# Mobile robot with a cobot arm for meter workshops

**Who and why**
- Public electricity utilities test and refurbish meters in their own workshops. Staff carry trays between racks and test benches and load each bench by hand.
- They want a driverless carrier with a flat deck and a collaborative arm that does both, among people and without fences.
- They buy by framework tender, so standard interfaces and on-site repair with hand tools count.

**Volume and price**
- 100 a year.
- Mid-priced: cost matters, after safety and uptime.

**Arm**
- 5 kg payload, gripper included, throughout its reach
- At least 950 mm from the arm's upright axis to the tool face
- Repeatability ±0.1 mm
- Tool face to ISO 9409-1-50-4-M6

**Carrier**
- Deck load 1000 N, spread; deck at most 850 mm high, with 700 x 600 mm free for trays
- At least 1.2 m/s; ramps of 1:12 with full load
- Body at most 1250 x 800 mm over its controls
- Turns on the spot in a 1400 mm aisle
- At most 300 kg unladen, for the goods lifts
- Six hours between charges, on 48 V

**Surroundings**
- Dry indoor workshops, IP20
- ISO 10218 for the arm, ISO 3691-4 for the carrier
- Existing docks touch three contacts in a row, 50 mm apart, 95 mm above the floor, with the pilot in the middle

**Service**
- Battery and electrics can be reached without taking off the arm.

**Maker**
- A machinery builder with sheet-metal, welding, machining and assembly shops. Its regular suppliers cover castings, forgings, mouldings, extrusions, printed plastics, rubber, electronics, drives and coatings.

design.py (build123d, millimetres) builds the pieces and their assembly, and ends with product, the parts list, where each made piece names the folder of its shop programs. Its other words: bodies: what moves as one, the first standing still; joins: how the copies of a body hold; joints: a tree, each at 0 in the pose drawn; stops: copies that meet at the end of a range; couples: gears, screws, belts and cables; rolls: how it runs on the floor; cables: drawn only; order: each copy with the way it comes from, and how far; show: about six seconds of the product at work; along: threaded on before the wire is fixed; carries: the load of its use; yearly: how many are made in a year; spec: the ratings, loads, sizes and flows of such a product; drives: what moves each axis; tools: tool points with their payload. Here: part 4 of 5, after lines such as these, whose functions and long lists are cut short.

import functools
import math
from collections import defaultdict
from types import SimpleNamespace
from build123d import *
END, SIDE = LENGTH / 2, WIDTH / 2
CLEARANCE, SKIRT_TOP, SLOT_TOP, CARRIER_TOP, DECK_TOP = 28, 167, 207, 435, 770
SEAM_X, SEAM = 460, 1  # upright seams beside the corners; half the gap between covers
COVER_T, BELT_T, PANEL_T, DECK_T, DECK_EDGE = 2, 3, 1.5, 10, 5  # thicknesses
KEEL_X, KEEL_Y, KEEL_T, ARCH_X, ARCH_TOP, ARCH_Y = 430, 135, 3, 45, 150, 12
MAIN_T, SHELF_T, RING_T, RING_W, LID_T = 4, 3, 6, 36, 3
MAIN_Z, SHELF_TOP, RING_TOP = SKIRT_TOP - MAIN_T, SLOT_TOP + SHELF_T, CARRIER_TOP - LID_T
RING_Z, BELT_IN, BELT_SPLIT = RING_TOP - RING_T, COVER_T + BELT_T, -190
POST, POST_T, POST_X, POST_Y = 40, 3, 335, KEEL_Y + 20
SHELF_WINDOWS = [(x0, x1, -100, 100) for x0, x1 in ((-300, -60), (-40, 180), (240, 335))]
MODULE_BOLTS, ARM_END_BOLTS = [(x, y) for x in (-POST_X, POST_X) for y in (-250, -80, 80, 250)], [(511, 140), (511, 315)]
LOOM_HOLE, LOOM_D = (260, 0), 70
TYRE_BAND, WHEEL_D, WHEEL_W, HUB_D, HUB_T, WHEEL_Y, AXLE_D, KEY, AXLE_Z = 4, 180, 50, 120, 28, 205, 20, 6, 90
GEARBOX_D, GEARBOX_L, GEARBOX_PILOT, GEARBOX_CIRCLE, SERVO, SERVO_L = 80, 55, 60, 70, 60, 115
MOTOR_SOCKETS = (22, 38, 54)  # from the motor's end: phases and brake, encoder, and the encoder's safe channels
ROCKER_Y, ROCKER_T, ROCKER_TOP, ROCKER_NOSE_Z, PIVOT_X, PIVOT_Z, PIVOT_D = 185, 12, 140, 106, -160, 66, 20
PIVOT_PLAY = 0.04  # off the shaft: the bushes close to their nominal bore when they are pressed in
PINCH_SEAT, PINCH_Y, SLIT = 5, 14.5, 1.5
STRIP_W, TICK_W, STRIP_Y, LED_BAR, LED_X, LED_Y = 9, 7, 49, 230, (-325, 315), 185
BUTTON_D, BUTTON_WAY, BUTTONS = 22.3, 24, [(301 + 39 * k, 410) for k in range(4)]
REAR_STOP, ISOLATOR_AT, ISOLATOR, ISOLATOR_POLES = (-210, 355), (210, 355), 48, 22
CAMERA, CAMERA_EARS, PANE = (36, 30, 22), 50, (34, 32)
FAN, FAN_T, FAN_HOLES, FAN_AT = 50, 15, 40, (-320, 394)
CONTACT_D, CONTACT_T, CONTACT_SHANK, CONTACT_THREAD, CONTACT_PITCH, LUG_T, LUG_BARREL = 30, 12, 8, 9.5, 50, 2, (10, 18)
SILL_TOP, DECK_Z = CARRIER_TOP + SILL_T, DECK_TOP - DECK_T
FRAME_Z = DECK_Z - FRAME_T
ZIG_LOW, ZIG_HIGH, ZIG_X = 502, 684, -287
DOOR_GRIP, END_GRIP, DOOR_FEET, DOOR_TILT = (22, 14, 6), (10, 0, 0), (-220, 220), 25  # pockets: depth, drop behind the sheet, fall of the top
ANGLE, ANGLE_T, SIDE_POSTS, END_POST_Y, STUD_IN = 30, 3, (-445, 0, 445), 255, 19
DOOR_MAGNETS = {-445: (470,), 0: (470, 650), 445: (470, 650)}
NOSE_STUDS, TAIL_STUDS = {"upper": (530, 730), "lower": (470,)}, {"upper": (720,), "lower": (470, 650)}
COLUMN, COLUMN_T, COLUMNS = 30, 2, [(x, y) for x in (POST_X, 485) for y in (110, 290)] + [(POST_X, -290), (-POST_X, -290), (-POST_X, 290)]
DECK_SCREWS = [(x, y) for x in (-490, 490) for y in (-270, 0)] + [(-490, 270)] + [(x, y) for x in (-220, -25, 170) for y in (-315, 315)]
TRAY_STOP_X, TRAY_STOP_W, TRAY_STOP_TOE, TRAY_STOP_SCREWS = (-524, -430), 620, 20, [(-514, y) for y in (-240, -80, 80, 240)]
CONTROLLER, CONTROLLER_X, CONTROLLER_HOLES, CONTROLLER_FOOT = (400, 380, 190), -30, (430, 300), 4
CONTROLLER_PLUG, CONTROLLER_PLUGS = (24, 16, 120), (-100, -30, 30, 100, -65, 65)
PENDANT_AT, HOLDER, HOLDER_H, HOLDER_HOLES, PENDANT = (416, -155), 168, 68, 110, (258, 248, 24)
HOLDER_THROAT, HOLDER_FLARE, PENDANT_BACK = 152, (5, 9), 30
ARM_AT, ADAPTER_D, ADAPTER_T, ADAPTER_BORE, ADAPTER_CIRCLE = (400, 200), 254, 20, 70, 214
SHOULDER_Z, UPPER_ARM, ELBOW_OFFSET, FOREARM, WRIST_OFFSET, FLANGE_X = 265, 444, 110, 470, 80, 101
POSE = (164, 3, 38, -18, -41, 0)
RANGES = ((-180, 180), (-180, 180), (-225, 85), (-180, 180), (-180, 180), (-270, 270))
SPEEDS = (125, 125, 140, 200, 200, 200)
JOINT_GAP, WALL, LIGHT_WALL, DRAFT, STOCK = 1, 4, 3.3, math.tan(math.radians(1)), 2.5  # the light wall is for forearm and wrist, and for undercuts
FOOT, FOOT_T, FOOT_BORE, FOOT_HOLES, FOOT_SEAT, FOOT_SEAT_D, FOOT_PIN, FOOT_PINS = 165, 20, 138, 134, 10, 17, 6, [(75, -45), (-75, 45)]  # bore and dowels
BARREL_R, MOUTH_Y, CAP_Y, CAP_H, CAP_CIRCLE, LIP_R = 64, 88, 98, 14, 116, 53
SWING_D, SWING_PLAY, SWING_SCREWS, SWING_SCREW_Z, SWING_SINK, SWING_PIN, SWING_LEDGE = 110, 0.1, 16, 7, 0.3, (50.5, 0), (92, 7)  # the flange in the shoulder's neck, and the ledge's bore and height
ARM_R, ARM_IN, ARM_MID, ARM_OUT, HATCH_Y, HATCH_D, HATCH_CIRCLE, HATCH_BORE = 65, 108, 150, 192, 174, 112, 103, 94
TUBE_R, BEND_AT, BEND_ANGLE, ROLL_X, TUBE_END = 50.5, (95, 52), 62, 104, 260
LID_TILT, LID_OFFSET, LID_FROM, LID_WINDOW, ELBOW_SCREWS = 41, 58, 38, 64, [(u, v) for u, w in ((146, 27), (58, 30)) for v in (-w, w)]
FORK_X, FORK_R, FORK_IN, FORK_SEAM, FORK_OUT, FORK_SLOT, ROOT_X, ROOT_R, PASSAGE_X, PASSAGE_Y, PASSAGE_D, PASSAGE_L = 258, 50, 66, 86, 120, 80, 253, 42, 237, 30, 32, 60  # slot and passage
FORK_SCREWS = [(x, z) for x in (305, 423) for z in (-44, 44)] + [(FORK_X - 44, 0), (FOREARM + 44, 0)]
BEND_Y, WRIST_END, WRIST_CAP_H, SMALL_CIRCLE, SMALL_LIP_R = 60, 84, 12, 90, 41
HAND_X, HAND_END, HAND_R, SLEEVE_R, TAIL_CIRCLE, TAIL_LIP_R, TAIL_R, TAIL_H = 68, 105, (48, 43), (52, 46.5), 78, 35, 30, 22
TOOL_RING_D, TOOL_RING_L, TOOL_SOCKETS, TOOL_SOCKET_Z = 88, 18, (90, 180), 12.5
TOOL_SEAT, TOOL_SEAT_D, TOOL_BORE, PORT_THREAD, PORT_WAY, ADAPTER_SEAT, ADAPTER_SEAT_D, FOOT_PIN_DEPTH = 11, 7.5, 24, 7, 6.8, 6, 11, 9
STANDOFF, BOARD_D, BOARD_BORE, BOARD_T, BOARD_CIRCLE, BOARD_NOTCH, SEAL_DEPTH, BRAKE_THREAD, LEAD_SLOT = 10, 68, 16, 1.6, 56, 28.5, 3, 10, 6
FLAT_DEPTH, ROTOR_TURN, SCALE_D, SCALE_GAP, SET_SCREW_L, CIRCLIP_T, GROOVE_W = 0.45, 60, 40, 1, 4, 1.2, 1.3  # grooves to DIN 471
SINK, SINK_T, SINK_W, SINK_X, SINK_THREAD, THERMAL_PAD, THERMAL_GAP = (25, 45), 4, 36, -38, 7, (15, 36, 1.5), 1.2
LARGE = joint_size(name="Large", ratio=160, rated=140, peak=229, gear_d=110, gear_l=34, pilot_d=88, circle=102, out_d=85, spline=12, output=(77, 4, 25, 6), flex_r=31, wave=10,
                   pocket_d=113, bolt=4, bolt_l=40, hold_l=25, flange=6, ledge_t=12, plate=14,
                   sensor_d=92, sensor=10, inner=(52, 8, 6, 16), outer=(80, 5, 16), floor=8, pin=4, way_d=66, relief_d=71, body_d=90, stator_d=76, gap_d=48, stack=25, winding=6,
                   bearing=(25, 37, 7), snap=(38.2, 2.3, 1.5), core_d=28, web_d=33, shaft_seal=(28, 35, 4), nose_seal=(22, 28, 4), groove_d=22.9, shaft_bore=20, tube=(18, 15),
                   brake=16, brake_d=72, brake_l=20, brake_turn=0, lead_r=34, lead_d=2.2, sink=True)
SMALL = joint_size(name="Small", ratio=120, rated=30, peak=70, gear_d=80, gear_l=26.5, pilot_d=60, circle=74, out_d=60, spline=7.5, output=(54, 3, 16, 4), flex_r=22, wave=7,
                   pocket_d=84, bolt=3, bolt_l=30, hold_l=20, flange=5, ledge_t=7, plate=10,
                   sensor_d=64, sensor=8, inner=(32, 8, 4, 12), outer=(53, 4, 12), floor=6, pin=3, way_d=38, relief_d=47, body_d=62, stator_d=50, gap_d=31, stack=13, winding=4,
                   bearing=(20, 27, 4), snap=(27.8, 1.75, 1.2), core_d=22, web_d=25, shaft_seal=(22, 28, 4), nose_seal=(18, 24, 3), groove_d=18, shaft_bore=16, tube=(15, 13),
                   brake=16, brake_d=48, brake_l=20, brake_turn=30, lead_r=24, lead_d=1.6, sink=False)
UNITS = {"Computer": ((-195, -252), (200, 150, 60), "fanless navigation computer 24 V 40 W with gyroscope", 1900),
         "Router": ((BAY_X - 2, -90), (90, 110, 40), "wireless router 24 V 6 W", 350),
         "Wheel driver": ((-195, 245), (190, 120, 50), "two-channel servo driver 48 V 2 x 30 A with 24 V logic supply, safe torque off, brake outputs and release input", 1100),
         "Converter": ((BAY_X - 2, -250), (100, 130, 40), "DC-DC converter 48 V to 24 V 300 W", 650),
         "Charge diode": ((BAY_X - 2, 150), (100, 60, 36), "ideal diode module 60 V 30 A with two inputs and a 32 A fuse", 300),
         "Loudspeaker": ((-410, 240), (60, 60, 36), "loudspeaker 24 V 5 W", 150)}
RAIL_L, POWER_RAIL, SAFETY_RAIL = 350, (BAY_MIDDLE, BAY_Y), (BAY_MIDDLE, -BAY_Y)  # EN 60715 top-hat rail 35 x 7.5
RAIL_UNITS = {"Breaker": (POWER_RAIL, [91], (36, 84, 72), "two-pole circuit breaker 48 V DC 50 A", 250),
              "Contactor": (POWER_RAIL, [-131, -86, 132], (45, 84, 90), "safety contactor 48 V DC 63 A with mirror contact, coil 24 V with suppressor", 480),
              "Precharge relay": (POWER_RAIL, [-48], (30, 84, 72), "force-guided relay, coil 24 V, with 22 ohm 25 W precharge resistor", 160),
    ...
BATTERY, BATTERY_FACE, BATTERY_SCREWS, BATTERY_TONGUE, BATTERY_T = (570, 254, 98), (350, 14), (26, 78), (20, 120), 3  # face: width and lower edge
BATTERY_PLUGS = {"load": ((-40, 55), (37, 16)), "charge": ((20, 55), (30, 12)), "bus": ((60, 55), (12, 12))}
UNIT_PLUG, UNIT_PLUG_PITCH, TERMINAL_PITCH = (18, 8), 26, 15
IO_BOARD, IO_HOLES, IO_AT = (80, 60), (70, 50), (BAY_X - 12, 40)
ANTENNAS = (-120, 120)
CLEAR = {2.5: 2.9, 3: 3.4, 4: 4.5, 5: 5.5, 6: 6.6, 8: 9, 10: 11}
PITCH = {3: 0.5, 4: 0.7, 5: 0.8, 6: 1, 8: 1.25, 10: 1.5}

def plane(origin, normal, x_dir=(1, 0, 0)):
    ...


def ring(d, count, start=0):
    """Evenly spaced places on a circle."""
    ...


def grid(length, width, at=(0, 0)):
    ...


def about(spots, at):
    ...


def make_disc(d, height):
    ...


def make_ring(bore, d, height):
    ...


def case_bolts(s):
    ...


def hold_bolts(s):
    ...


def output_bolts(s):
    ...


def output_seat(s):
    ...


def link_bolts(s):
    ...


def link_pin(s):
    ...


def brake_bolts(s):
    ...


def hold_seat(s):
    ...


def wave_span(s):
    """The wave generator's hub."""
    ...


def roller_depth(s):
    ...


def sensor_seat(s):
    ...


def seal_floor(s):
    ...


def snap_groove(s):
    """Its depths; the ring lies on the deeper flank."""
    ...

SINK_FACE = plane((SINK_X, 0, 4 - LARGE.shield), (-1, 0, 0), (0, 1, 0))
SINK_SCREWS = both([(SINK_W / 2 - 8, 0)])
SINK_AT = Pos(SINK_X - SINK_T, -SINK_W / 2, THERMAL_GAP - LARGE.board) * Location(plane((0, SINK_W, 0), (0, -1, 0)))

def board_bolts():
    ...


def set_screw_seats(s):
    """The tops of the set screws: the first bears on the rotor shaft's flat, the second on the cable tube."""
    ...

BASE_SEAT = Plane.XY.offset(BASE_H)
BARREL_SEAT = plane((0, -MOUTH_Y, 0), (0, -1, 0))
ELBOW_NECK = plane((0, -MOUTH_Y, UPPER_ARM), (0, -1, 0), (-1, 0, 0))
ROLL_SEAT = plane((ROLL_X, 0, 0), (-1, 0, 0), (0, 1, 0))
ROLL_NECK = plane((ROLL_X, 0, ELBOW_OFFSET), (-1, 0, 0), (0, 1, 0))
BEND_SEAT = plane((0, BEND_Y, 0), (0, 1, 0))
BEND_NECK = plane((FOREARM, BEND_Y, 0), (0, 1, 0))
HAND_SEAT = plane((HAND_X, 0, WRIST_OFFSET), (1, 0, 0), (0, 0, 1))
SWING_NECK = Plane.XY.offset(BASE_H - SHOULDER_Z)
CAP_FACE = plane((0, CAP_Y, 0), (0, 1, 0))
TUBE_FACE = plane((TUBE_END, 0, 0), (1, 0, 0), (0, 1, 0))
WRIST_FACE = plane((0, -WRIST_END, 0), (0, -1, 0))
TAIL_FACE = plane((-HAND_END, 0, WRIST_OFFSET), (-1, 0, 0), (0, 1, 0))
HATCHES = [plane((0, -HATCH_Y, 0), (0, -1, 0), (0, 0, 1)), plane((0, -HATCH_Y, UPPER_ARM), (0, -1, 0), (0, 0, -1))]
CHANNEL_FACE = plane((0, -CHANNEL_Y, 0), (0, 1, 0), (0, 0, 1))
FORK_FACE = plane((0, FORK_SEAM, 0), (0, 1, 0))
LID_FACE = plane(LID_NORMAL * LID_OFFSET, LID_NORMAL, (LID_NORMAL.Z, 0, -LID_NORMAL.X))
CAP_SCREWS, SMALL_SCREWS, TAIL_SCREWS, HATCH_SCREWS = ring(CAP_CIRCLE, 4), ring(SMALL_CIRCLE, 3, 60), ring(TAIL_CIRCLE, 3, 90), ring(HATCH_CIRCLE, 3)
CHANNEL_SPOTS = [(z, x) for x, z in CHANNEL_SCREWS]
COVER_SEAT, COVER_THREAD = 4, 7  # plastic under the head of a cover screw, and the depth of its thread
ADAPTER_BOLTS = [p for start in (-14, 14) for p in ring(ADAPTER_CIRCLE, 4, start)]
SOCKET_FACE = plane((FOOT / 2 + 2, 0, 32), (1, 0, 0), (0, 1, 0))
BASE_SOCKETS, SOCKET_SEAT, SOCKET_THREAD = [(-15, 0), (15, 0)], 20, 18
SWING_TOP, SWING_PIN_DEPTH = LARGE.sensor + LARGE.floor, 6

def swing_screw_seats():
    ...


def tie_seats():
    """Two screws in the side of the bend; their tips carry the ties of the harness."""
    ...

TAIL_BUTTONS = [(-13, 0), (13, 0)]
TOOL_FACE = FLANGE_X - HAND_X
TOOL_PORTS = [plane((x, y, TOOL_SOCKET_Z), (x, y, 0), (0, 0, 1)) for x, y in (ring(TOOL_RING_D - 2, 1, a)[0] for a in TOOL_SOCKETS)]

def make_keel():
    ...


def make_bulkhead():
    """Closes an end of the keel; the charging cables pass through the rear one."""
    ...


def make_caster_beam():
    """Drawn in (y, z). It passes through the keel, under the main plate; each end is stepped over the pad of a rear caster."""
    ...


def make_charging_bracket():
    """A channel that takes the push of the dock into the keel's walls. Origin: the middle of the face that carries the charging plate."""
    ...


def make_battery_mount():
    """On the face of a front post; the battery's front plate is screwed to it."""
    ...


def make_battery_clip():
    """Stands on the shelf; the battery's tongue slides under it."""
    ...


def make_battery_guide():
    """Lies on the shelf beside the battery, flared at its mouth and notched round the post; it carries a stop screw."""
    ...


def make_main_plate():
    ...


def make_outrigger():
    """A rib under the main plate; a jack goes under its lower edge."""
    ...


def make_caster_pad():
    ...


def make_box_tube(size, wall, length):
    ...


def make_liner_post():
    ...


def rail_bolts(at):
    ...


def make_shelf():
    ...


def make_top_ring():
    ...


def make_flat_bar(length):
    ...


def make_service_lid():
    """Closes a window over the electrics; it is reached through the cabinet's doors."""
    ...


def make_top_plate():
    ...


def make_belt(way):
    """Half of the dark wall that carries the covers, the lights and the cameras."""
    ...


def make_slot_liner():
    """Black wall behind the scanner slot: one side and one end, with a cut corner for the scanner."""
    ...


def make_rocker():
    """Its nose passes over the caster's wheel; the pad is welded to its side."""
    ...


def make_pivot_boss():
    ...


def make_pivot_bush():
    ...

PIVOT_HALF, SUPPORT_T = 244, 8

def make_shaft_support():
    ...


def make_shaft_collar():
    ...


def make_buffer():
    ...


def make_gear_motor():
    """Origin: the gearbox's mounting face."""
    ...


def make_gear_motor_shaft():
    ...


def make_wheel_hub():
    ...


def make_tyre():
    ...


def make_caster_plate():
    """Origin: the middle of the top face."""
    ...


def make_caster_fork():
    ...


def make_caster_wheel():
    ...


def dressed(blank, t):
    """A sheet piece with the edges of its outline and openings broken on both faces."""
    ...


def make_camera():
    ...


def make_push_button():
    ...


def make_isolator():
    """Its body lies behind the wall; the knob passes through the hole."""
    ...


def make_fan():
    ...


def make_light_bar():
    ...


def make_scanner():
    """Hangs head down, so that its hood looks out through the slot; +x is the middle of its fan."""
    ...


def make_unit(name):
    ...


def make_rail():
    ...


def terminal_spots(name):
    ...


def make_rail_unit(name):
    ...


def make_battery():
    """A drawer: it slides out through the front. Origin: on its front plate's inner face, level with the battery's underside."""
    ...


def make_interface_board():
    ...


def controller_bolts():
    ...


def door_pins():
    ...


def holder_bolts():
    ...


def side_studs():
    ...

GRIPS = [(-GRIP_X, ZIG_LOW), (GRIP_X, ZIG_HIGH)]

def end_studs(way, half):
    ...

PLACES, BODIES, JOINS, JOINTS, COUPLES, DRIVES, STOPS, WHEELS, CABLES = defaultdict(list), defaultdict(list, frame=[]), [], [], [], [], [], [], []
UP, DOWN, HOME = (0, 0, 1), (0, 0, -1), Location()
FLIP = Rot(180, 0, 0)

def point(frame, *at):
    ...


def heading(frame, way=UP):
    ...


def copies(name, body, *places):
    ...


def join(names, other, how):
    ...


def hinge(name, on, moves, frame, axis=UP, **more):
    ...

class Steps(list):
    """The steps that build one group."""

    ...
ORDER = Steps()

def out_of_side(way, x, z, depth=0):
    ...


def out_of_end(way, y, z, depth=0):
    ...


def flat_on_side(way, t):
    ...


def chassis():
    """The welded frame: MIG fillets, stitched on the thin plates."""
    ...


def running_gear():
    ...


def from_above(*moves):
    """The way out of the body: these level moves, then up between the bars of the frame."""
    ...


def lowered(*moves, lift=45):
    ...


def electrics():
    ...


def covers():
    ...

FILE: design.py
def studded(name, place, frames, way):
    """A cabinet panel with its flush studs, held by nuts behind the posts."""
    # The studs are pressed in before the panel is coated
    s = Steps()
    sheet = s.put(name, "frame", place)
    s.put("Stud", "frame", [frame * FLIP for frame in frames], way, 30, sheet, "press")
    return s, sheet


def cabinet():
    s, frame = ORDER, Steps()
    sill = frame.put("Cabinet sill", "frame", Pos(0, 0, CARRIER_TOP))
    frame.put("Clinch nut M6", "frame", [Pos(x, y, CARRIER_TOP) * FLIP for x, y in controller_bolts()], DOWN, 20, sill, "press")
    posts = frame.put("Column", "frame", [Pos(x, y, SILL_TOP) for x, y in COLUMNS], UP, 40, sill, "weld")
    holders = {}
    for way in (-1, 1):
        for x, name in zip(SIDE_POSTS, ("Front post", "Door post", "Door post")):
            holders[way, x] = frame.put(name, "frame", Pos(x, way * (SIDE - PANEL_T), SILL_TOP) * Rot(0, 0, 180 * (way > 0)) * Pos(-STUD_IN, 0), UP, 40, sill, "weld")
        posts += frame.put("Tail post" if way > 0 else "Nose post", "frame", [Pos(way * (END - PANEL_T), y, SILL_TOP) * Rot(0, 0, 90 * way) * Pos(-STUD_IN, 0) for y in (-END_POST_Y, END_POST_Y)], UP, 40, sill, "weld")
    join(posts + list(holders.values()), frame.put("Cabinet crown", "frame", Pos(0, 0, FRAME_Z), UP), "weld")
    for (way, x), post in holders.items():
        frame.put("Door magnet", "frame", [out_of_side(way, x, z, PANEL_T) * FLIP for z in DOOR_MAGNETS[x]], (0, -way, 0), 20, post, "glue")
    frame.put("Dowel 6x10", "frame", [Pos(x, y, CARRIER_TOP) for x, y in door_pins()], UP, 20, sill, "press")
    s.group("cabinet frame", frame, UP)
    for spots, move in ((MODULE_BOLTS[:4], 120), (MODULE_BOLTS[4:], -120), (ARM_END_BOLTS, 60)):
        for name, z in (("Washer M6", 0), ("Cap screw M6x16", 1.6)):
            s.put(name, "frame", [Pos(x, y, SILL_TOP + z) for x, y in spots], **lowered((move, 0)))
    s.put("Arm controller", "frame", Pos(CONTROLLER_X, 0, SILL_TOP), UP, 360)
    s.screws("Cap screw M6x12", "frame", HOME, controller_bolts(), SILL_TOP + CONTROLLER_FOOT, 360)
    for way, name in ((-1, "Nose"), (1, "Tail")):
        out = (way, 0, 0)
        for half in ("lower", "upper"):
            frames = [out_of_end(way, *p) for p in end_studs(way, half)]
            panel, sheet = studded(f"{name} {half} panel", HOME, frames, out)
            if half == "lower":
                panel.put("End grip", "frame", out_of_end(way, 0, ZIG_HIGH if way > 0 else ZIG_LOW, PANEL_T), (-way, 0, 0), 30, sheet, "glue")
            elif way > 0:
                seats = [out_of_end(way, y, TAIL_STUDS[half][0]) for y in ANTENNAS]
                panel.put("Antenna", "frame", seats, out, 30)
                panel.put("Antenna nut", "frame", [seat * FLIP * Pos(0, 0, PANEL_T) for seat in seats], (-way, 0, 0), 30)
            s.group(sheet.lower(), panel, out, 100)
            s.put("Nut M4", "frame", [at * FLIP * Pos(0, 0, PANEL_T + ANGLE_T) for at in frames], (-way, 0, 0), 20)
    for way in (-1, 1):
        out, frames = (0, way, 0), [out_of_side(way, *p) for p in side_studs()]
        panel, sheet = studded("Side panel", flat_on_side(way, PANEL_T), frames, out)
        s.group(sheet.lower(), panel, out)
        s.put("Nut M4", "frame", [at * FLIP * Pos(0, 0, PANEL_T + ANGLE_T) for at in frames], **from_above((0, -way * 300)))
        door = Steps()
        sheet = door.put("Side door", "frame", flat_on_side(way, PANEL_T))
        feet = [Location(plane((x, way * (SIDE - PANEL_T), SILL_TOP), DOWN, (way, 0, 0))) for x in DOOR_FEET]
        door.put("Door foot", "frame", feet, (0, -way, 0), 40, sheet, "weld")
        door.put("Door grip", "frame", [out_of_side(way, *p, PANEL_T) for p in GRIPS], (0, -way, 0), 30, sheet, "glue")
        s.group(sheet.lower(), door, out, 80, turn={"at": [0, way * SIDE, SILL_TOP], "axis": [1, 0, 0], "angle": -way * DOOR_TILT})
        count = sum(map(len, DOOR_MAGNETS.values()))
        join([f"Door magnet-{k + 1 + count * (way > 0)}" for k in range(count)], sheet, "magnet")
    deck = Steps()
    deck.put("Deck", "frame", Pos(0, 0, DECK_Z))
    deck.put("Pendant socket", "frame", Pos(*PENDANT_AT, DECK_TOP), UP, 40)
    deck.put("Button nut", "frame", Pos(*PENDANT_AT, DECK_Z) * FLIP, DOWN, 30)
    s.group("deck", deck, UP)
    s.screws("Deck screw", "frame", HOME, DECK_SCREWS, DECK_TOP)
    s.put("Tray stop", "frame", Pos(0, 0, DECK_TOP), UP)  # it covers the front deck screws
    s.screws("Button screw M4x8", "frame", HOME, TRAY_STOP_SCREWS, DECK_TOP + COVER_T)
    holder = s.put("Pendant holder", "frame", Pos(*PENDANT_AT, DECK_TOP), UP)
    s.screws("Button screw M4x12", "frame", HOME, holder_bolts(), DECK_TOP + 4, 90)
    s.put("Teach pendant", "frame", Pos(*PENDANT_AT, DECK_TOP + HOLDER_H), UP, 90, holder, "rests")


FOOT_AT = Pos(*ARM_AT, DECK_TOP + ADAPTER_T)
SHOULDER_AT = FOOT_AT * Pos(0, 0, SHOULDER_Z) * Rot(0, 0, POSE[0])
UPPER_AT = SHOULDER_AT * Rot(0, POSE[1], 0)
ELBOW_AT = UPPER_AT * Pos(0, 0, UPPER_ARM) * Rot(0, POSE[2], 0)
FOREARM_AT = ELBOW_AT * Pos(0, 0, ELBOW_OFFSET) * Rot(POSE[3], 0, 0)
WRIST_AT = FOREARM_AT * Pos(FOREARM, 0, 0) * Rot(0, POSE[4], 0)
TOOL_AT = WRIST_AT * HAND_SEAT.location * Rot(0, 0, POSE[5])

# For each axis: size, the link and seat that hold the cartridge, the link and neck on its output, and whether the seat's z points along the axis
AXES = {1: (LARGE, "frame", FOOT_AT * BASE_SEAT.location, "shoulder", SHOULDER_AT * SWING_NECK.location, 1),
        2: (LARGE, "shoulder", SHOULDER_AT * BARREL_SEAT.location, "upper arm", UPPER_AT * BARREL_SEAT.location, -1),
        3: (LARGE, "elbow", ELBOW_AT * BARREL_SEAT.location, "upper arm", UPPER_AT * ELBOW_NECK.location, -1),
        4: (SMALL, "forearm", FOREARM_AT * ROLL_SEAT.location, "elbow", ELBOW_AT * ROLL_NECK.location, -1),
        5: (SMALL, "wrist", WRIST_AT * BEND_SEAT.location, "forearm", FOREARM_AT * BEND_NECK.location, 1),
        6: (SMALL, "wrist", WRIST_AT * HAND_SEAT.location * Rot(0, 0, 180), "flange", TOOL_AT, 1)}
LINKS = ["frame", "shoulder", "upper arm", "elbow", "forearm", "wrist", "flange"]


def cartridge(steps, n):
    """Builds the cartridge of axis n on the bench, screws it into its casting and adds the board."""
    size, link, seat, output, neck, sense = AXES[n]
    name, rotor, axis, front, back = size.name, f"rotor {n}", f"axis {n}", heading(seat), heading(seat, DOWN)
    behind, r, s = seat * FLIP, Steps(), Steps()
    mirror_y = lambda spots: [(x, -y) for x, y in spots]
    spun = seat * Rot(0, 0, ROTOR_TURN)  # a key reaches the set screws between the standoffs
    shaft = r.put(f"{name} rotor shaft", rotor, spun)
    magnets = r.put(f"{name} motor rotor", rotor, spun, back, 90, shaft, "glue")
    bearing = lambda into, depth: into.together(copies(f"{name} bearing inner ring", rotor, seat * Pos(0, 0, -depth - size.bearing[2]))
                                                + copies(f"{name} bearing outer ring", link, seat * Pos(0, 0, -depth - size.bearing[2])), back, 70)
    housing = s.put(f"{name} motor housing", link, seat)
    stator = s.put(f"{name} motor stator", link, seat, back, 60, housing, "glue")
    inner, outer = bearing(s, size.front)
    join(outer, housing, "press")  # into the warm housing
    s.put(f"{name} snap ring", link, seat * Pos(0, 0, -snap_groove(size)[1]), back, 70, housing, "snap")
    join([inner, bearing(r, size.rear)[0]], shaft, "press")
    s.group(rotor, r, back, 100)  # a tube in the seal's seat backs the front bearing's inner ring
    s.put(f"{name} seal sleeve", rotor, spun, front, 40, shaft, "glue")
    s.put(f"{name} shaft seal", link, seat * Pos(0, 0, -seal_floor(size)), front, 40, housing, "press")
    s.put(f"{name} wave spring", link, seat * Pos(0, 0, -size.rear - size.bearing[2]), back, 40)
    s.put(f"{name} end shield", link, seat, back)
    s.put(f"{name} brake hub", rotor, spun, back, 40, shaft, "glue")  # retaining compound
    s.together(copies(f"{name} brake", link, seat) + copies(f"{name} brake disc", rotor, spun), back, 40)
    s.screws(f"Cap screw M3x{size.brake_l}", link, behind, mirror_y(brake_bolts(size)), size.shield + 4)
    s.put(f"{name} motor encoder ring", rotor, spun, back, 20)
    s.screws("Set screw M3x4", rotor, spun * set_screw_seats(size)[0].location, [(0, 0)])
    wave = s.put(f"{name} wave generator", rotor, spun, front, 30, shaft, "glue")  # retaining compound
    s.put(f"{name} circlip", rotor, spun * Pos(0, 0, -wave_span(size)[0]), front, 20, shaft, "snap")
    gear = s.together(copies(f"{name} gear case", link, seat) + copies(f"{name} gear output", output, neck), front, 60)
    s.screws(f"Cap screw M3x{size.hold_l}", link, seat, hold_bolts(size), -hold_seat(size))
    g = Steps()
    flange = g.put(f"{name} output flange", output, neck)
    g.put(f"{name} nose seal", output, neck * Pos(0, 0, size.nose_seal[2] - size.plate) * FLIP, back, 40, flange, "press")
    s.group(f"output flange {n}", g, front, 40)
    s.screws(f"Cap screw M{size.output[1]}x{size.output[2]}", output, neck, output_bolts(size), -output_seat(size))
    s.put(f"{name} cable tube", output, neck, front, 150, flange, "glue")
    sensor = s.put(f"{name} torque sensor", output, neck, front, 20)
    s.screws(f"Cap screw M{size.inner[2]}x{size.inner[3]}", output, neck, ring(*size.inner[:2]), sensor_seat(size))
    s.put(f"Dowel {size.pin}x10", output, neck * Pos(*link_pin(size)[0], size.sensor - 6), front, 20, sensor, "glue")  # a press would strain the sensor
    s.screws("Standoff", link, behind, board_bolts(), size.back)
    s.put(f"{name} encoder head", link, seat, back, 20)
    s.screws("Standoff", link, behind, board_bolts(), size.head + BOARD_T)
    s.put(f"{name} output encoder ring", output, spun, back, 30)
    s.screws("Set screw M3x4", output, spun * set_screw_seats(size)[1].location, [(0, 0)])
    if size.sink:
        sink = s.put("Heat sink", link, seat * SINK_AT, heading(seat, (-1, 0, 0)), 40)
        s.screws("Sunk screw M3x10", link, seat * SINK_FACE.location, SINK_SCREWS, SINK_T)
        s.put("Thermal pad", link, behind * Pos(SINK_X - SINK_T + SINK[0] - THERMAL_PAD[0] / 2, 0, size.board - THERMAL_GAP), back, 20, sink, "glue")
    steps.group(f"cartridge {n}", s, front, 160)
    steps.screws(f"Cap screw M{size.bolt}x{size.bolt_l}", link, seat, case_bolts(size), -size.ring, 90)
    steps.put(f"{name} joint seal", link, seat, front, 30, CASTINGS[link], "press")
    board = steps.put("Drive board", link, behind * Pos(0, 0, size.board), back, 100)
    steps.put("Board bush", link, behind * Pos(0, 0, size.board + BOARD_T), back, 100, board, "snap")
    steps.screws("Cap screw M3x6", link, behind, board_bolts(), size.board + BOARD_T, 100)
    hinge(axis, LINKS[n - 1], LINKS[n], seat * Pos(0, 0, -roller_depth(size)), (0, 0, sense), range=[limit - POSE[n - 1] + 180 * (n == 1) for limit in RANGES[n - 1]])
    hinge(rotor, link, rotor, seat * Pos(0, 0, -size.stator), (0, 0, sense))
    COUPLES.append({"follows": rotor, "drive": axis, "ratio": (size.ratio + 1) * (1 if output == LINKS[n] else -1), "between": [wave, gear[1]], "unit": True})
    DRIVES.append({"joint": axis, "by": [stator, magnets], "rated": size.rated, "peak": size.peak, "speed": SPEEDS[n - 1], "brake": True})


CASTINGS = {"frame": "Base-1", "shoulder": "Shoulder-1", "elbow": "Elbow-1", "forearm": "Forearm-1", "wrist": "Wrist-1"}


def bolt_link(n, travel, z=None, length=None):
    size, _, _, output, neck, _ = AXES[n]
    ORDER.screws(f"Cap screw M{size.outer[1]}x{length or size.outer[2]}", output, neck, link_bolts(size), z or size.sensor + size.floor, travel)


def screw_cover(name, link, frame, face, spots, own_origin=True):
    on = frame * face.location
    ORDER.put(name, link, on if own_origin else frame, heading(on), 50)
    ORDER.screws("Arm cover screw", link, on, spots, COVER_SEAT)


def arm():
    s = ORDER
    adapter = s.put("Adapter plate", "frame", Pos(*ARM_AT, DECK_TOP), UP)
    s.screws("Cap screw M6x30", "frame", FOOT_AT, ADAPTER_BOLTS, -ADAPTER_SEAT)
    s.put("Dowel 6x16", "frame", [FOOT_AT * Pos(x, y, -FOOT_PIN_DEPTH) for x, y in FOOT_PINS], UP, 30, adapter, "press")
    for n, (name, frame) in {1: ("Base", FOOT_AT), 3: ("Elbow", ELBOW_AT), 4: ("Forearm", FOREARM_AT), 5: ("Wrist", WRIST_AT)}.items():
        link = Steps()
        link.put(name, AXES[n][1], frame)
        cartridge(link, n)
        if n == 1:
            link.screws("Base socket", "frame", FOOT_AT * SOCKET_FACE.location, BASE_SOCKETS)
            s.group("base", link, UP)
            s.screws("Cap screw M10x25", "frame", FOOT_AT, grid(FOOT_HOLES, FOOT_HOLES), FOOT_SEAT, 200)
            neck = AXES[1][4]
            flange = s.put("Swing flange", "shoulder", neck, UP)
            bolt_link(1, 60)
            s.put("Dowel 4x10", "shoulder", neck * Pos(*SWING_PIN, SWING_TOP - SWING_PIN_DEPTH), UP, 20, flange, "press")
            s.put("Shoulder", "shoulder", SHOULDER_AT, UP)
            for seat in swing_screw_seats():
                s.screws("Sunk screw M4x12", "shoulder", SHOULDER_AT * seat.location, [(0, 0)], travel=30)
            s.put("Joint band", "shoulder", neck * Pos(0, 0, JOINT_GAP), to="Shoulder-1", how="press", in_place="opened")  # it is stretched on
            cartridge(s, 2)
            s.put("Upper arm", "upper arm", UPPER_AT, heading(AXES[2][4]))
            bolt_link(2, 120)
            continue
        if n == 3:
            for seat in tie_seats():
                link.screws("Sunk screw M3x10", "elbow", frame * seat.location, [(0, 0)])
        if n == 5:
            cartridge(link, 6)
            for hand, way in (("Left", 1), ("Right", -1)):
                link.put(f"{hand} wrist shell", "wrist", frame, heading(frame, (0, way, 0)), 100, "Wrist-1", "glue")
        s.group(name.lower(), link, heading(AXES[n][4], DOWN), 60)
        bolt_link(n, 130)
    flange = s.put("Tool flange", "flange", TOOL_AT, heading(TOOL_AT))
    bolt_link(6, 50, TOOL_FACE - TOOL_SEAT, 20)
    for port in TOOL_PORTS:
        s.screws("Tool socket", "flange", TOOL_AT * port.location, [(0, 0)])
    s.put("Flange plug", "flange", TOOL_AT * Pos(0, 0, TOOL_FACE - 6), heading(TOOL_AT), 30, flange, "press")
    for link, frame in (("shoulder", SHOULDER_AT), ("elbow", ELBOW_AT)):
        screw_cover("Joint cap", link, frame, CAP_FACE, CAP_SCREWS)
    screw_cover("Inner cover", "upper arm", UPPER_AT, CHANNEL_FACE, CHANNEL_SPOTS, False)
    for hatch in HATCHES:
        on = UPPER_AT * hatch.location
        s.put("Arm hatch", "upper arm", on * HATCHES[0].location.inverse(), heading(on))
        s.screws("Arm cover screw", "upper arm", on, HATCH_SCREWS, COVER_SEAT)
    screw_cover("Elbow cover", "elbow", ELBOW_AT, LID_FACE, ELBOW_SCREWS, False)
    on, sideways = FOREARM_AT * TUBE_FACE.location, {"path": [heading(FOREARM_AT, (25, 0, 0)), heading(FOREARM_AT, (0, -160, 0))]}
    s.put("Tube cover", "forearm", on, **sideways)
    s.put("Sunk screw M3x10", "forearm", [on * Pos(x, y, COVER_SEAT) for x, y in SMALL_SCREWS], **sideways)
    screw_cover("Fork cover", "forearm", FOREARM_AT, FORK_FACE, FORK_SCREWS, False)
    screw_cover("Wrist cap", "wrist", WRIST_AT, WRIST_FACE, SMALL_SCREWS)
    tail, frame = Steps(), WRIST_AT * TAIL_FACE.location
    cap = tail.put("Tail cap", "wrist", frame)
    tail.put("Tail button", "wrist", [frame * Pos(x, y, TAIL_H) for x, y in TAIL_BUTTONS], heading(frame), 20, cap, "glue")
    s.group("tail cap", tail, heading(frame), 30)
    s.screws("Arm cover screw", "wrist", frame, TAIL_SCREWS, COVER_SEAT)
    s.put("Status ring", "wrist", frame * Pos(0, 0, 8), heading(frame), 30, cap, "glue")


ORDER.group("chassis", chassis())
running_gear()
electrics()
covers()
cabinet()
arm()

# ======== Cables
# The looms are tied to the loom rails, and the arm's harness to a standoff at each board; ties and plugs are not drawn
BEND_RATIO, LOOM_Y, LOOM_Z, LOOM_PITCH, LOOM_ROWS, CROSSINGS = 3.05, 196, 372, 7, 6, (-40, 222)
CORE, MOTOR_CABLE, HARNESS, PAIR, THIN, SIGNAL = 6, 9, 4, 1.5, 2.5, 5  # 10 mm2 core; 4 x 2.5 mm2 with a brake pair; 2 x 0.75 mm2, or 2 x 0.34 and 6 x 0.14 mm2 in FEP; thin leads; 2 x 0.25 mm2; screened cable
ARM_CORES = (2.7, 2.7, 2.7, 2.2, 2.2, 2.2)  # PTFE, to each board: 2.5 mm2, and 1.5 mm2 for the wrist
PLUG_H, LOOP_H, IO_PLUG_H, MOTOR_PITCH = 11, 25, 8, 3.5  # over a board: a plug's top, and a cable's turn
DRIVE_PLUGS = {"supply in": (-3.5, 15), "supply on": (-3.5, 22), "bus in": (11, 25.5), "bus on": (20.5, 17), "motor": (-13, 0), "brake": (12, -24.5), "encoder": (0, -24),
               "torque": (26, -8), "hand": (19.6, -17.5), "tool supply": (25.5, 9), "tool bus": (-2, 29)}
TUBE_LANES = {"supply": (-1.5, -4.3), "bus": (0, 2.2), "torque": (3.6, -2)}
IO_PLUGS = {"supply": (-25.75, -24), "bus": (-25, 23), "buttons": (16, 23), -1: (-1.75, -24), 1: (11.25, -24), "fan 0": (24.25, -24), "fan 1": (-11.75, 23)}


def cable(d, colour, *legs, beside=0):
    """A cable through corners that are rounded to its bend radius. A leg is a body, a frame, and corners in that frame.
    With beside it keeps that distance from this line, as one core of a pair."""
    corners = [(body, (frame * Pos(*at)).position) for body, frame, spots in legs for at in spots]
    ways = [(b - a).normalized() for (_, a), (_, b) in zip(corners, corners[1:])]
    aside = ways[0].cross(next(way for way in ways if way.get_angle(ways[0]) > 20)).normalized() * beside if beside else Vector()
    marks = [(corners[0][0], corners[0][1] + aside, ways[0])]
    for (body, at), into, out in zip(corners[1:], ways, ways[1:]):
        reach, before = (BEND_RATIO * d + abs(beside)) * math.tan(math.radians(into.get_angle(out)) / 2), aside
        aside -= (into + out) * (aside.dot(out) / (1 + into.dot(out)))
        marks += [(body, at + before - into * reach, into), (body, at + aside + out * reach, out)] if reach > 0.2 else [(body, at + aside, into)]
    marks.append((corners[-1][0], corners[-1][1] + aside, ways[-1]))
    CABLES.append({"d": d, "finish": f"{colour} rubber", "through": [[body, [round(v, 2) for v in at], [round(v, 4) for v in way]] for body, at, way in marks]})


def lead(at, way, length=20):
    """The corners from a terminal to the first bend."""
    return [Vector(at), Vector(at) + Vector(way) * length]


def unit_plug(name, k, straight=20):
    (x, y), (length, width, _), *_ = UNITS[name]
    inward = -math.copysign(1, y)
    return lead((x + UNIT_PLUG_PITCH * (k // 2 - int(length / 70)) + 9 * (k % 2 - 0.5), y + inward * (width / 2 + UNIT_PLUG[1]), SHELF_TOP + 17), (0, inward, 0), straight)


def terminal(name, k, row=0, copy=0):
    """Row 0 lies toward -y."""
    (x, y), spots, (_, _, height), *_ = RAIL_UNITS[name]
    u, v = terminal_spots(name)[2 * k + row]
    return lead((x + spots[copy] + u, y + v, SHELF_TOP + 0.7 * height - 4), UP, 50)


def io_plug(name, shift=0):
    return lead((IO_AT[0] + IO_PLUGS[name][0] + shift, IO_AT[1] + IO_PLUGS[name][1], SHELF_TOP + STANDOFF + BOARD_T + IO_PLUG_H), UP)


def back_of(name, copy, *at, way=DOWN, length=20):
    frame = PLACES[name][copy]
    return lead(point(frame, *at), heading(frame, way), length)


def controller_plug(k, shift=0):
    return lead((CONTROLLER_X + CONTROLLER[0] / 2 + CONTROLLER_PLUG[1], CONTROLLER_PLUGS[k] + shift, SILL_TOP + CONTROLLER_PLUG[2]), (1, 0, 0), 34)


def down_the_loom(corners, k):
    """From the cabinet through the grommet in the carrier's top."""
    x, y = about(ring(LOOM_D / 2, 8) + [(-4, 0), (4, 0)], LOOM_HOLE)[k]
    return corners + [Vector(x, y, SILL_TOP + 50)]


LANES = defaultdict(int)


def loom(d, colour, start, end, body="frame"):
    """Two leads joined through the looms that hang along both sides, under the loom rails."""
    a, b = start[-1], end[-1]
    outside = [p.Y for p in (a, b) if abs(p.Y) > BATTERY[1] / 2] or [b.Y]
    sides = [math.copysign(1, outside[k]) for k in (0, -1)]
    LANES[sides[0]] += 1
    across, up = (LOOM_PITCH * n for n in divmod(LANES[sides[0]], LOOM_ROWS))
    (y0, y1), z = (side * (LOOM_Y + across) for side in sides), LOOM_Z + up
    x = min(CROSSINGS, key=lambda at: abs(at - (a.X + b.X) / 2)) + across
    between = [(a.X, y0, z), *([(x, y0, z), (x, y1, z)] if y0 != y1 else []), (b.X, y1, z)]
    way, back = (corners + [Vector(p.X, p.Y, z)] * (abs(p.Z - z) > 2.1 * BEND_RATIO * d) for corners, p in ((start, a), (end, b)))
    for corner in map(Vector, between):
        if min((corner - p).length for p in (way[-1], back[-1])) > 2.1 * BEND_RATIO * d:
            way.append(corner)
    cable(d, colour, (body, HOME, way[:2]), ("frame", HOME, way[2:] + back[::-1]))


def bridge(d, colour, first, second, lift=0):
    """A short link between two terminals of one rail."""
    top = max(first[1].Z, second[1].Z) + lift
    cable(d, colour, ("frame", HOME, [first[0], (first[1].X, first[1].Y, top), (second[1].X, second[1].Y, top), second[0]]))


def battery_plug(name, shift=0, length=22):
    y, z = BATTERY_PLUGS[name][0]
    return lead(point(PLACES["Battery"][0], -BATTERY_T - 24, y + shift, z), (-1, 0, 0), length)


def lug_lead(name, k):
    """Through the rear bulkhead and under the caster beam, to under the shelf's last window."""
    barrel = point(PLACES[name][k], LUG_BARREL[0], 0, LUG_BARREL[1])
    return lead(barrel, (-1, 0, 0), barrel[0] - SHELF_WINDOWS[-1][1] + 25)


def wire_power():
    block = lambda k, row: terminal("Distribution block", k, row)  # ways 0 and 1: switched plus; 2 and 3: minus; 4 to 6: plus
    main = lambda copy, row: terminal("Contactor", 0, row, copy)
    fuse = lambda k, row: terminal("Arm fuse holder", k, row)  # way 0: the arm's drives; 1: its logic and brakes
    for pole, colour in enumerate(("red", "black")):
        isolator = [lead(point(PLACES["Isolator"][0], *at, 4 - ISOLATOR), (-1, 0, 0), 30 + 8 * pole) for at in grid(ISOLATOR_POLES, ISOLATOR_POLES)[2 * pole:2 * pole + 2]]
        loom(CORE, colour, battery_plug("load", 16 * pole - 8), isolator[0])
        loom(CORE, colour, isolator[1], terminal("Breaker", pole, 1))
        bridge(CORE, colour, terminal("Breaker", pole), block(4 - pole, 0), 8 * pole)
        loom(CORE, colour, block(2 * pole, 1 - pole), unit_plug("Wheel driver", 8 + pole))
        loom(CORE, colour, block(2, 1) if pole else fuse(0, 1), down_the_loom(controller_plug(2, 8 * pole - 4), pole))
        loom(HARNESS, colour, block(5 - 2 * pole, 1), unit_plug("Converter", 4 + pole))
        loom(CORE, colour, lug_lead("Cable lug", pole), unit_plug("Charge diode", 1) if pole else main(2, 1))
        loom(CORE, colour, unit_plug("Charge diode", 4 + pole), battery_plug("charge", 12 * pole - 6))
        loom(CORE, colour, back_of("Charging socket", 0, 8 * pole - 4, 0, -26, length=30), unit_plug("Charge diode", 2 + pole))
    loom(CORE, "red", main(2, 0), unit_plug("Charge diode", 0))
    loom(CORE, "red", block(1, 1), fuse(0, 0))
    loom(HARNESS, "red", block(6, 1), fuse(1, 0))
    loom(HARNESS, "red", fuse(1, 1), down_the_loom(controller_plug(5), 9))
    for first, second, lift in ((block(5, 0), main(0, 0), 16), (main(0, 1), main(1, 1), 0), (main(1, 0), block(0, 0), 0)):
        bridge(CORE, "red", first, second, lift)
    bridge(THIN, "red", block(4, 1), terminal("Precharge relay", 0, 1))
    bridge(THIN, "red", terminal("Precharge relay", 0), block(1, 0))
    loom(HARNESS, "red", block(6, 0), down_the_loom(controller_plug(4, -4), 5))
    bolt = lead((*controller_bolts()[2], SILL_TOP + CONTROLLER_FOOT + 6), UP, 90)
    loom(HARNESS, "#9cc42c", down_the_loom(bolt + [Vector(*LOOM_HOLE, bolt[1].Z)], 8), lead((*rail_bolts(POWER_RAIL)[0], SHELF_TOP + 3.2), UP))
    loom(CORE, "grey", unit_plug("Converter", 0), terminal("Terminal block", 0))
    loads = (unit_plug("Computer", 9), unit_plug("Router", 5), io_plug("supply"), unit_plug("Wheel driver", 4))
    for k, load in enumerate(loads):
        loom(HARNESS, "grey", terminal("Terminal block", k, 1), load)
    bridge(HARNESS, "grey", terminal("Terminal block", 1), terminal("Safety controller", 6))
    bridge(HARNESS, "grey", terminal("Terminal block", 2), terminal("Network switch", 0))


def wire_safety():
    safety = lambda k, row=0: terminal("Safety controller", k, row)
    for k in range(2):
        loom(SIGNAL, "yellow", back_of("Safety scanner", k, -53, -12, 30, way=(-1, 0, 0)), safety(k))
        loom(HARNESS, "yellow", back_of("Stop button", k, 0, 0, -44), safety(2 + k))
    for k, coil in enumerate([terminal("Contactor", 2, 0, copy) for copy in range(3)] + [terminal("Precharge relay", 1)]):
        loom(HARNESS, "yellow", coil, safety(k, 1))  # coil and mirror contact
    loom(THIN, "yellow", back_of("Push button", len(BUTTONS) - 1, 0, 0, -34), safety(4))
    loom(THIN, "yellow", lug_lead("Pilot lug", 0), safety(5))
    loom(SIGNAL, "yellow", safety(4, 1), unit_plug("Wheel driver", 7))
    loom(SIGNAL, "yellow", safety(5, 1), down_the_loom(controller_plug(1, 4), 2))
    for k, release in enumerate((unit_plug("Wheel driver", 5), down_the_loom(controller_plug(4, 4), 6))):
        loom(THIN, "yellow", back_of("Release button", k, 0, 0, -34), release)


def wire_carrier():
    for k, (side, way) in enumerate((("right", -1), ("left", 1))):
        ends = (unit_plug("Wheel driver", 2 * k, 30), unit_plug("Wheel driver", 2 * k + 1, 30), terminal("Safety controller", 7, k))
        for j, (d, colour) in enumerate(((MOTOR_CABLE, "orange"), (SIGNAL, "green"), (SIGNAL, "yellow"))):
            socket = lead(point(PLACES["Wheel motor"][k], 0, SERVO / 2 + 12, MOTOR_SOCKETS[j] - GEARBOX_L - SERVO_L), UP, 40)
            socket.append(Vector(SHELF_WINDOWS[-1][0] + 25 + 15 * j, socket[1].Y, socket[1].Z))
            loom(d, colour, socket, ends[j], f"{side} rocker")
        loom(THIN, "black", back_of("Fan", k, FAN / 2, 0, FAN_T / 2, way=(1, 0, 0)), io_plug(f"fan {k}"))
        antenna = lead(point(PLACES["Antenna"][k], 0, 0, -14), (-1, 0, 0), 9)
        loom(THIN, "black", down_the_loom(antenna + [Vector(antenna[1].X, 20 * way, antenna[1].Z)], 3 + 4 * (way < 0)), unit_plug("Router", 3 + k))
    network = [back_of("Safety scanner", k, -53, 12, 30, way=(-1, 0, 0)) for k in range(2)] + [unit_plug("Router", 0), unit_plug("Computer", 5), down_the_loom(controller_plug(1, -4), 4)]
    for k, device in enumerate(network):
        loom(SIGNAL, "blue", device, terminal("Network switch", 1 + k // 2, k % 2))
    bridge(SIGNAL, "blue", terminal("Safety controller", 6, 1), terminal("Network switch", 0, 1))
    devices = [back_of("Camera", n, 0, 0, -CAMERA[2]) for n in range(4)] + [unit_plug("Loudspeaker", 0), unit_plug("Wheel driver", 6), io_plug("bus"), battery_plug("bus")]
    for k, device in zip((0, 1, 2, 3, 4, 6, 7, 8), devices):
        loom(HARNESS, "blue", device, unit_plug("Computer", k))
    for k in range(len(BUTTONS) - 1):
        loom(THIN, "black", back_of("Push button", k, 0, 0, -34), io_plug("buttons", 5 * k - 7.5))
    for way in (-1, 1):  # the four bars round each end are chained
        bars = sorted((k for k, bar in enumerate(PLACES["Light bar"]) if way * bar.position.X > 0), key=lambda k: way * PLACES["Light bar"][k].position.Y)
        ends = [back_of("Light bar", k, end * (LED_BAR / 2 - 8), 0, 8, way=UP, length=20 + 30 * (abs(PLACES["Light bar"][k].position.X) > SEAM_X)) for k in bars for end in (-1, 1)]
        loom(HARNESS, "white", io_plug(way), ends[0])
        for first, second in zip(ends[1::2], ends[2::2]):
            for colour, side in (("red", -1), ("black", 1)):
                cable(PAIR, colour, ("frame", HOME, first + second[::-1]), beside=side * (PAIR + 0.1) / 2)
    plug, under = controller_plug(0), back_of("Pendant socket", 0, 0, 0, -26)
    cable(CORE, "black", ("frame", HOME, [*plug, (*PENDANT_AT, plug[0].Z + 90), under[0]]))
    coil = [(x * (72 - 1.75 * k), y * (72 - 1.75 * k), 10) for k, (x, y) in enumerate([(1, 1), (-1, 1), (-1, -1), (1, -1)] * 6)]  # 2.5 m, stowed in the holder
    cable(CORE, "black", ("frame", Pos(*PENDANT_AT, DECK_TOP), [(12, 0, 17), (72, 0, 17), *coil, (coil[-1][0], 15, 10), (coil[-1][0], 15, HOLDER_H - PENDANT_BACK)]))


def board_at(n):
    """The frame of a drive board's top side."""
    size, link, seat, *_ = AXES[n]
    return link, seat * FLIP * Pos(0, 0, size.board + BOARD_T)


def plugged(n, name, toward=(), height=LOOP_H, shift=0):
    """From a plug of a drive board up to the turn, and across to these places."""
    x, y = DRIVE_PLUGS[name]
    return *board_at(n), [(x + shift, y, PLUG_H), (x + shift, y, height), *((u, v, height) for u, v in toward)]


def through(n, name, at=(0, 0), out=0):
    """From a plug down the cable tube to the torque sensor's face; the cable twists in the tube."""
    size, _, _, output, neck, _ = AXES[n]
    link, board, corners = plugged(n, name, [at])
    turn = (neck.inverse() * board * Pos(*at)).position
    return [(link, board, corners + [(*at, -5)]), (output, neck, [(turn.X, turn.Y, out)])]


def backward(legs):
    return [(body, frame, corners[::-1]) for body, frame, corners in legs[::-1]]


def wire_joint(n):
    size, link, seat, *_ = AXES[n]
    coil, d = -size.stator - size.stack - size.winding, size.lead_d  # PTFE cores of 1.5 and 0.75 mm2
    notch, middle = -BOARD_NOTCH - 3, size.lead_r - (LEAD_SLOT - 1.25 - 2.16 * d) / 2
    for k, (x, y) in zip((1, 0, -1), about(ring(1.17 * d, 3, -30), (0, middle))):
        (u, v), top = DRIVE_PLUGS["motor"], PLUG_H + 7
        rise = [(k * d, notch, -4), (k * d, notch, top), (u, v + k * MOTOR_PITCH, top), (u, v + k * MOTOR_PITCH, PLUG_H)]
        cable(d, "orange", (link, seat, [(x, y, coil), (x, y, -size.back)]), (*board_at(n), rise))
    for name, colour, turn, r, depth in (("brake", "black", -64, size.brake_d / 2, size.back - 5), ("encoder", "green", -110, SCALE_D / 2 + 2, size.head + BOARD_T / 2)):
        (x, y), rim = ring(2, 1, turn)[0], max(r + 6, BOARD_D / 2 + 3)
        cable(PAIR, colour, (link, seat, [(k * x, -k * y, -depth) for k in (r, rim)]), *backward([plugged(n, name, [(rim * x, rim * y)], PLUG_H + 5)]))
    *inside, (output, neck, (corner,)) = through(n, "torque", TUBE_LANES["torque"], -4)
    wall = Vector(*corner[:2]).normalized() * (size.tube[1] - PAIR) / 2
    cable(PAIR, "blue", *inside, (output, neck, [corner, (wall.X, wall.Y, size.sensor / 2)]))


def harness_routes(kind, side):
    """The way of the supply pair or the bus cable to each board; side keeps the two apart."""
    arrive, leave, lane, high = f"{kind} in", f"{kind} on", TUBE_LANES[kind], LOOP_H + 9
    plug, (x, y) = controller_plug(3, side), DRIVE_PLUGS[arrive]
    yield [("frame", HOME, [*plug, (ARM_AT[0] - 170, ARM_AT[1] + side, plug[0].Z + 60)]), ("frame", FOOT_AT, [(x, -y, -130)]), (*board_at(1), [(x, y, PLUG_H)])]
    gap, loop = BARREL_R - WALL - 7, LARGE.board + BOARD_T + high - MOUTH_Y
    yield [*through(1, leave, lane), ("shoulder", SHOULDER_AT, [(side, 0, -gap), (side, loop, -gap)]), *backward([plugged(2, arrive, height=high)])]
    yield [*through(2, leave, lane), ("upper arm", UPPER_AT, [(side, -ARM_MID - 3, 0), (side, -ARM_MID - 3, UPPER_ARM)]), *backward(through(3, arrive, lane))]
    x, z = ring(2 * gap, 1, BEND_ANGLE - 12 - side)[0]
    yield [plugged(3, leave, height=high), ("elbow", ELBOW_AT, [(x, loop, z), (x, 18, z), (60, side, ELBOW_OFFSET)]), *backward(through(4, arrive, lane))]
    yield [plugged(4, leave, height=PASSAGE_X - ROLL_X - SMALL.board - BOARD_T), ("forearm", FOREARM_AT, [(PASSAGE_X, FORK_SEAM + 6, -side), (FOREARM, FORK_SEAM + 6, -side)]), *backward(through(5, arrive, lane))]
    under, turns = WRIST_OFFSET - BOARD_D / 2 - 3, SMALL.board + BOARD_T + LOOP_H
    yield [plugged(5, leave), ("wrist", WRIST_AT, [(side, BEND_Y - turns, 39), (side, side, 39), (-26, side, under), (HAND_X - turns, side, under)]), *backward([plugged(6, arrive)])]


def wire_arm():
    for n, d, supply, bus in zip(AXES, ARM_CORES, harness_routes("supply", -4), harness_routes("bus", 4)):
        wire_joint(n)
        cable(d, "red", *supply, beside=d / 2)
        cable(d, "black", *supply, beside=-d / 2)
        cable(HARNESS, "grey", *bus)
    for k, (y, z) in enumerate(BASE_SOCKETS):
        plug = controller_plug(3, 18 * k - 9)
        cable(HARNESS, "blue", ("frame", FOOT_AT, [(SOCKET_FACE.origin.X - 14, y, SOCKET_FACE.origin.Z), (54, y, SOCKET_FACE.origin.Z), (24, y, 0), (24, y, -130)]), ("frame", HOME, [(ARM_AT[0] - 170, ARM_AT[1] + y, plug[0].Z + 60), *plug[::-1]]))
    for kind, port in zip(("supply", "bus"), TOOL_PORTS):
        cable(THIN, "black", *through(6, f"tool {kind}", TUBE_LANES[kind], -20), ("flange", TOOL_AT * port.location, [(0, 0, -TOOL_RING_D / 2), (0, 0, -6)]))
    tail = WRIST_AT * TAIL_FACE.location
    for end in [[(*spot, -10), (*spot, TAIL_H - 9)] for spot in TAIL_BUTTONS] + [[(0, 12, -10), (0, 12, 11), (0, TAIL_R, 11)]]:
        cable(PAIR, "white", plugged(6, "hand"), ("wrist", tail, end))


# Rails and what they feed:
#   48 V, battery 60 Ah: isolator, 50 A breaker, distribution block; 10 mm2 red and black. Nothing else feeds the robot, on the dock or off it.
#   Charging has the battery's own second plug, behind a fused diode, so the contacts are never live from inside. The dock comes in through the third
#     contactor, which closes when the pilot contact is made and the computer asks; the charging socket comes in directly, and wakes a flat battery.
#   48 V drives, behind two contactors in series, with precharge: wheel driver 2 x 12 A (30 A peak), and the arm's drives through the 15 A fuse of the arm fuse holder.
#     The arm controller limits the axes to 15 A in all, 30 A for a second, which is what the plugs of the arm's harness bear.
#   48 V logic, not switched, fused at 4 A: arm controller and pendant. Behind the 1.5 A fuse of the arm fuse holder, on a core of its own:
#     the drive boards, encoders, torque sensors and brakes, 1 A.
#   24 V, converter 12.5 A, not switched, fused at the terminal block, grey: computer 1.7 A, router 0.3 A, network switch 0.2 A,
#     safety controller with scanners and coils 2 A, interface board 0.9 A, wheel driver's logic and brakes 1.2 A.
#   24 V for the tool, 2 A: made and limited in the arm controller, and fused again on the board of axis 6.
#   5 V, the computer's USB, blue: four cameras of 0.4 A. 12 and 3.3 V are made on each drive board.
#   A green and yellow lead bonds the arm controller to the chassis.
# Wheel motors: wheel driver; phases and brake orange, encoder green. It brakes with rated torque at most.
#   Each encoder's two safe channels go to the safety controller, yellow. It sets the scanner fields by the wheels' speed and direction,
#   watches each controlled stop, and watches standstill while the arm works; on a fault it takes the torque off and the brakes fall in.
# Safety controller, yellow: a scanner field brings drives and arm to a controlled stop, and they go on when it is clear. A stop button does the same,
#   then takes their torque off and drops both contactors; the last push button resets it, if the mirror contacts report open.
# Release buttons: while held, one lifts the wheel brakes, the other the brake of the axis chosen on the pendant; both work with the contactors open.
# Network, blue: scanners, safety controller, arm controller, router and computer. On the computer's bus: wheel driver, interface board, battery.
# The other push buttons, light bars (white) and fans: interface board. Loudspeaker: computer. Antennas: router. Pendant: arm controller, by the deck's socket.
# Arm: a red and a black core and a grey cable (logic supply and tool supply on 0.34 mm2, two lines for safe torque off, bus, tool bus) run from board to board
#   through the hollow joints; their plugs pass every bore. At each joint the board feeds the motor (three orange leads) and brake (black),
#   and reads encoder (green) and torque sensor (blue). Lead-through buttons, status ring (white) and tool sockets: the board of axis 6.
wire_power()
wire_safety()
wire_carrier()
wire_arm()


STEEL, SHEET_STEEL, SHEET_ALU, BAR_ALU, HARD_ALU, CAST_ALU, NYLON = "mild steel S235", "steel DC01", "aluminium 5052-H32", "aluminium 6061-T6", "aluminium 7075-T6", "aluminium A356", "PA12"
WHITE, SLATE, BLACK, TEAL = "#e6e6e6 paint", "#535d70 paint", "#26272b paint", "#28e0dc plastic"
GRAPHITE, SILVER, PEARL = "#707072 paint", "#bcbcbe paint", "#dcdcde paint"
WHEEL_MOTOR = "servo gear motor 48 V 400 W, 24 N m at 150 rpm from its 20:1 planetary gearbox, 2000 N across its shaft, with holding brake, and a safety encoder that has a second outlet"
TYRE = "polyurethane tyre 180 x 50 x 120 on a steel band"
# The rear casters are bolted to the frame, and drain its static charge to the floor
CASTER = "swivel caster 100 mm with ball bearings and an electrically conductive wheel (EN 12532, under 10 kOhm), 200 kg"
LARGE_GEAR, SMALL_GEAR = (f"hollow strain wave reducer SHG size {size}, ratio {s.ratio}:1, with crossed roller bearing and lip seal" for size, s in ((25, LARGE), (17, SMALL)))
LARGE_MOTOR, SMALL_MOTOR = "frameless servo motor 76 x 25, 48 V 600 W, 1.6 N m", "frameless servo motor 50 x 13, 48 V 150 W, 0.37 N m"
LARGE_BRAKE, SMALL_BRAKE = "spring-applied brake 1.4 N m, 48 V 6 W", "spring-applied brake 0.5 N m, 48 V 4 W"
# The front bearing of a rotor is tight on both rings, which takes up a normal clearance
LARGE_BEARING, SMALL_BEARING = "deep groove ball bearing 6805 25 x 37 x 7, clearance C3", "deep groove ball bearing 6704 20 x 27 x 4, clearance C3"
ENCODER = "dual inductive absolute encoder, two safe channels, counts turns without power"


def made(name, material, finish):
    return {"folder": name.lower().replace(" ", "_"), "material": material, "finish": finish}

def bought(what, finish=None, grams=None, material=None, threads=None, **more):
    return {key: value for key, value in {"bought": what, "finish": finish, "grams": grams, "material": material, "threads": threads, **more}.items() if value}


def male(d, pitch, start, end):
    return [{"male": True, "d": d, "pitch": pitch, "from": [0, 0, start], "to": [0, 0, end]}]


def female(d, top, depth, spots, pitch=None):
    return [{"male": False, "d": d, "pitch": pitch or PITCH[d], "from": [x, y, top], "to": [x, y, top - depth]} for x, y in spots]


def pinch_thread(z):
    return [{"male": False, "d": 4, "pitch": PITCH[4], "from": [-SLIT / 2, PINCH_Y, z], "to": [-10, PINCH_Y, z]}]


def set_thread(s, k):
    seat = set_screw_seats(s)[k].location
    return [{"male": False, "d": 3, "pitch": PITCH[3], "from": point(seat, 0, 0, 0), "to": point(seat, 0, 0, -SET_SCREW_L)}]


def placed(name, piece):
    return [at * piece for at in PLACES[name]]


if __name__ == "__main__":
    assembly = Compound(children=[
        *placed("Keel", dressed(make_keel(), KEEL_T)),  # Keel
        *placed("Battery mount", make_battery_mount()),  # Battery mount
        *placed("Battery clip", make_battery_clip()),  # Battery clip
        *placed("Battery guide", make_battery_guide()),  # Battery guide
        *placed("Battery bar", make_flat_bar(2 * POST_Y + POST)),  # Battery bar
        *placed("Loom rail", make_flat_bar(2 * POST_X + POST)),  # Loom rail
        *placed("Bulkhead", make_bulkhead()),  # Bulkhead
        *placed("Charging bracket", dressed(make_charging_bracket(), KEEL_T)),  # Charging bracket
        *placed("Outrigger", make_outrigger()),  # Outrigger
        *placed("Caster pad", make_caster_pad()),  # Caster pad
        *placed("Main plate", dressed(make_main_plate(), MAIN_T)),  # Main plate
        *placed("Post", make_box_tube(POST, POST_T, RING_Z - SKIRT_TOP)),  # Post
        *placed("Liner post", make_liner_post()),  # Liner post
        *placed("Shelf", dressed(make_shelf(), SHELF_T)),  # Shelf
        *placed("Top ring", make_top_ring()),  # Top ring
        *placed("Front belt", make_belt(-1)),  # Front belt
        *placed("Rear belt", make_belt(1)),  # Rear belt
        *placed("Rocker", dressed(make_rocker(), ROCKER_T)),  # Rocker
        *placed("Caster beam", make_caster_beam()),  # Caster beam
        *placed("Pivot boss", make_pivot_boss()),  # Pivot boss
        *placed("Top plate", make_top_plate()),  # Top plate
        *placed("Service lid", dressed(make_service_lid(), COVER_T)),  # Service lid
        *placed("Slot liner", dressed(make_slot_liner(), PANEL_T)),  # Slot liner
        *placed("Pivot shaft", make_disc(PIVOT_D - PIVOT_PLAY, 2 * PIVOT_HALF)),  # Pivot shaft
        *placed("Wheel hub", make_wheel_hub()),  # Wheel hub
        *placed("Pivot bush", make_pivot_bush()),  # Pivot bush
        *placed("Shaft support", make_shaft_support()),  # Shaft support
        *placed("Shaft collar", make_shaft_collar()),  # Shaft collar
        *placed("Buffer", make_buffer()),  # Buffer
        *placed("Wheel motor", make_gear_motor()),  # Wheel motor
        *placed("Wheel motor shaft", make_gear_motor_shaft()),  # Wheel motor shaft
        *placed("Tyre", make_tyre()),  # Tyre
        *placed("Tyre band", make_ring(HUB_D + 0.15, HUB_D + 2 * TYRE_BAND, WHEEL_W)),  # Tyre band
        *placed("Wheel washer", make_ring(CLEAR[6], 32, 3)),  # Wheel washer
        *placed("Caster plate", make_caster_plate()),  # Caster plate
        *placed("Caster fork", make_caster_fork()),  # Caster fork
        *placed("Caster wheel", make_caster_wheel()),  # Caster wheel
        *placed("Battery", make_battery()),  # Battery
        *placed("Computer", make_unit("Computer")),  # Computer
        *placed("Router", make_unit("Router")),  # Router
        *placed("Wheel driver", make_unit("Wheel driver")),  # Wheel driver
        *placed("Converter", make_unit("Converter")),  # Converter
        *placed("Charge diode", make_unit("Charge diode")),  # Charge diode
        *placed("Loudspeaker", make_unit("Loudspeaker")),  # Loudspeaker
        *placed("Rail", make_rail()),  # Rail
        *placed("Breaker", make_rail_unit("Breaker")),  # Breaker
        *placed("Contactor", make_rail_unit("Contactor")),  # Contactor
        *placed("Precharge relay", make_rail_unit("Precharge relay")),  # Precharge relay
        *placed("Distribution block", make_rail_unit("Distribution block")),  # Distribution block
        *placed("Safety controller", make_rail_unit("Safety controller")),  # Safety controller
        *placed("Terminal block", make_rail_unit("Terminal block")),  # Terminal block
        *placed("Network switch", make_rail_unit("Network switch")),  # Network switch
        *placed("Arm fuse holder", make_rail_unit("Arm fuse holder")),  # Arm fuse holder
        *placed("Isolator", make_isolator()),  # Isolator
        *placed("Interface board", make_interface_board()),  # Interface board
        *placed("Safety scanner", make_scanner()),  # Safety scanner
        *placed("Fan", make_fan()),  # Fan
        *placed("Light bar", make_light_bar()),  # Light bar
        *placed("Camera", make_camera()),  # Camera
        *placed("Push button", make_push_button()),  # Push button
        *placed("Release button", make_push_button()),  # Release button
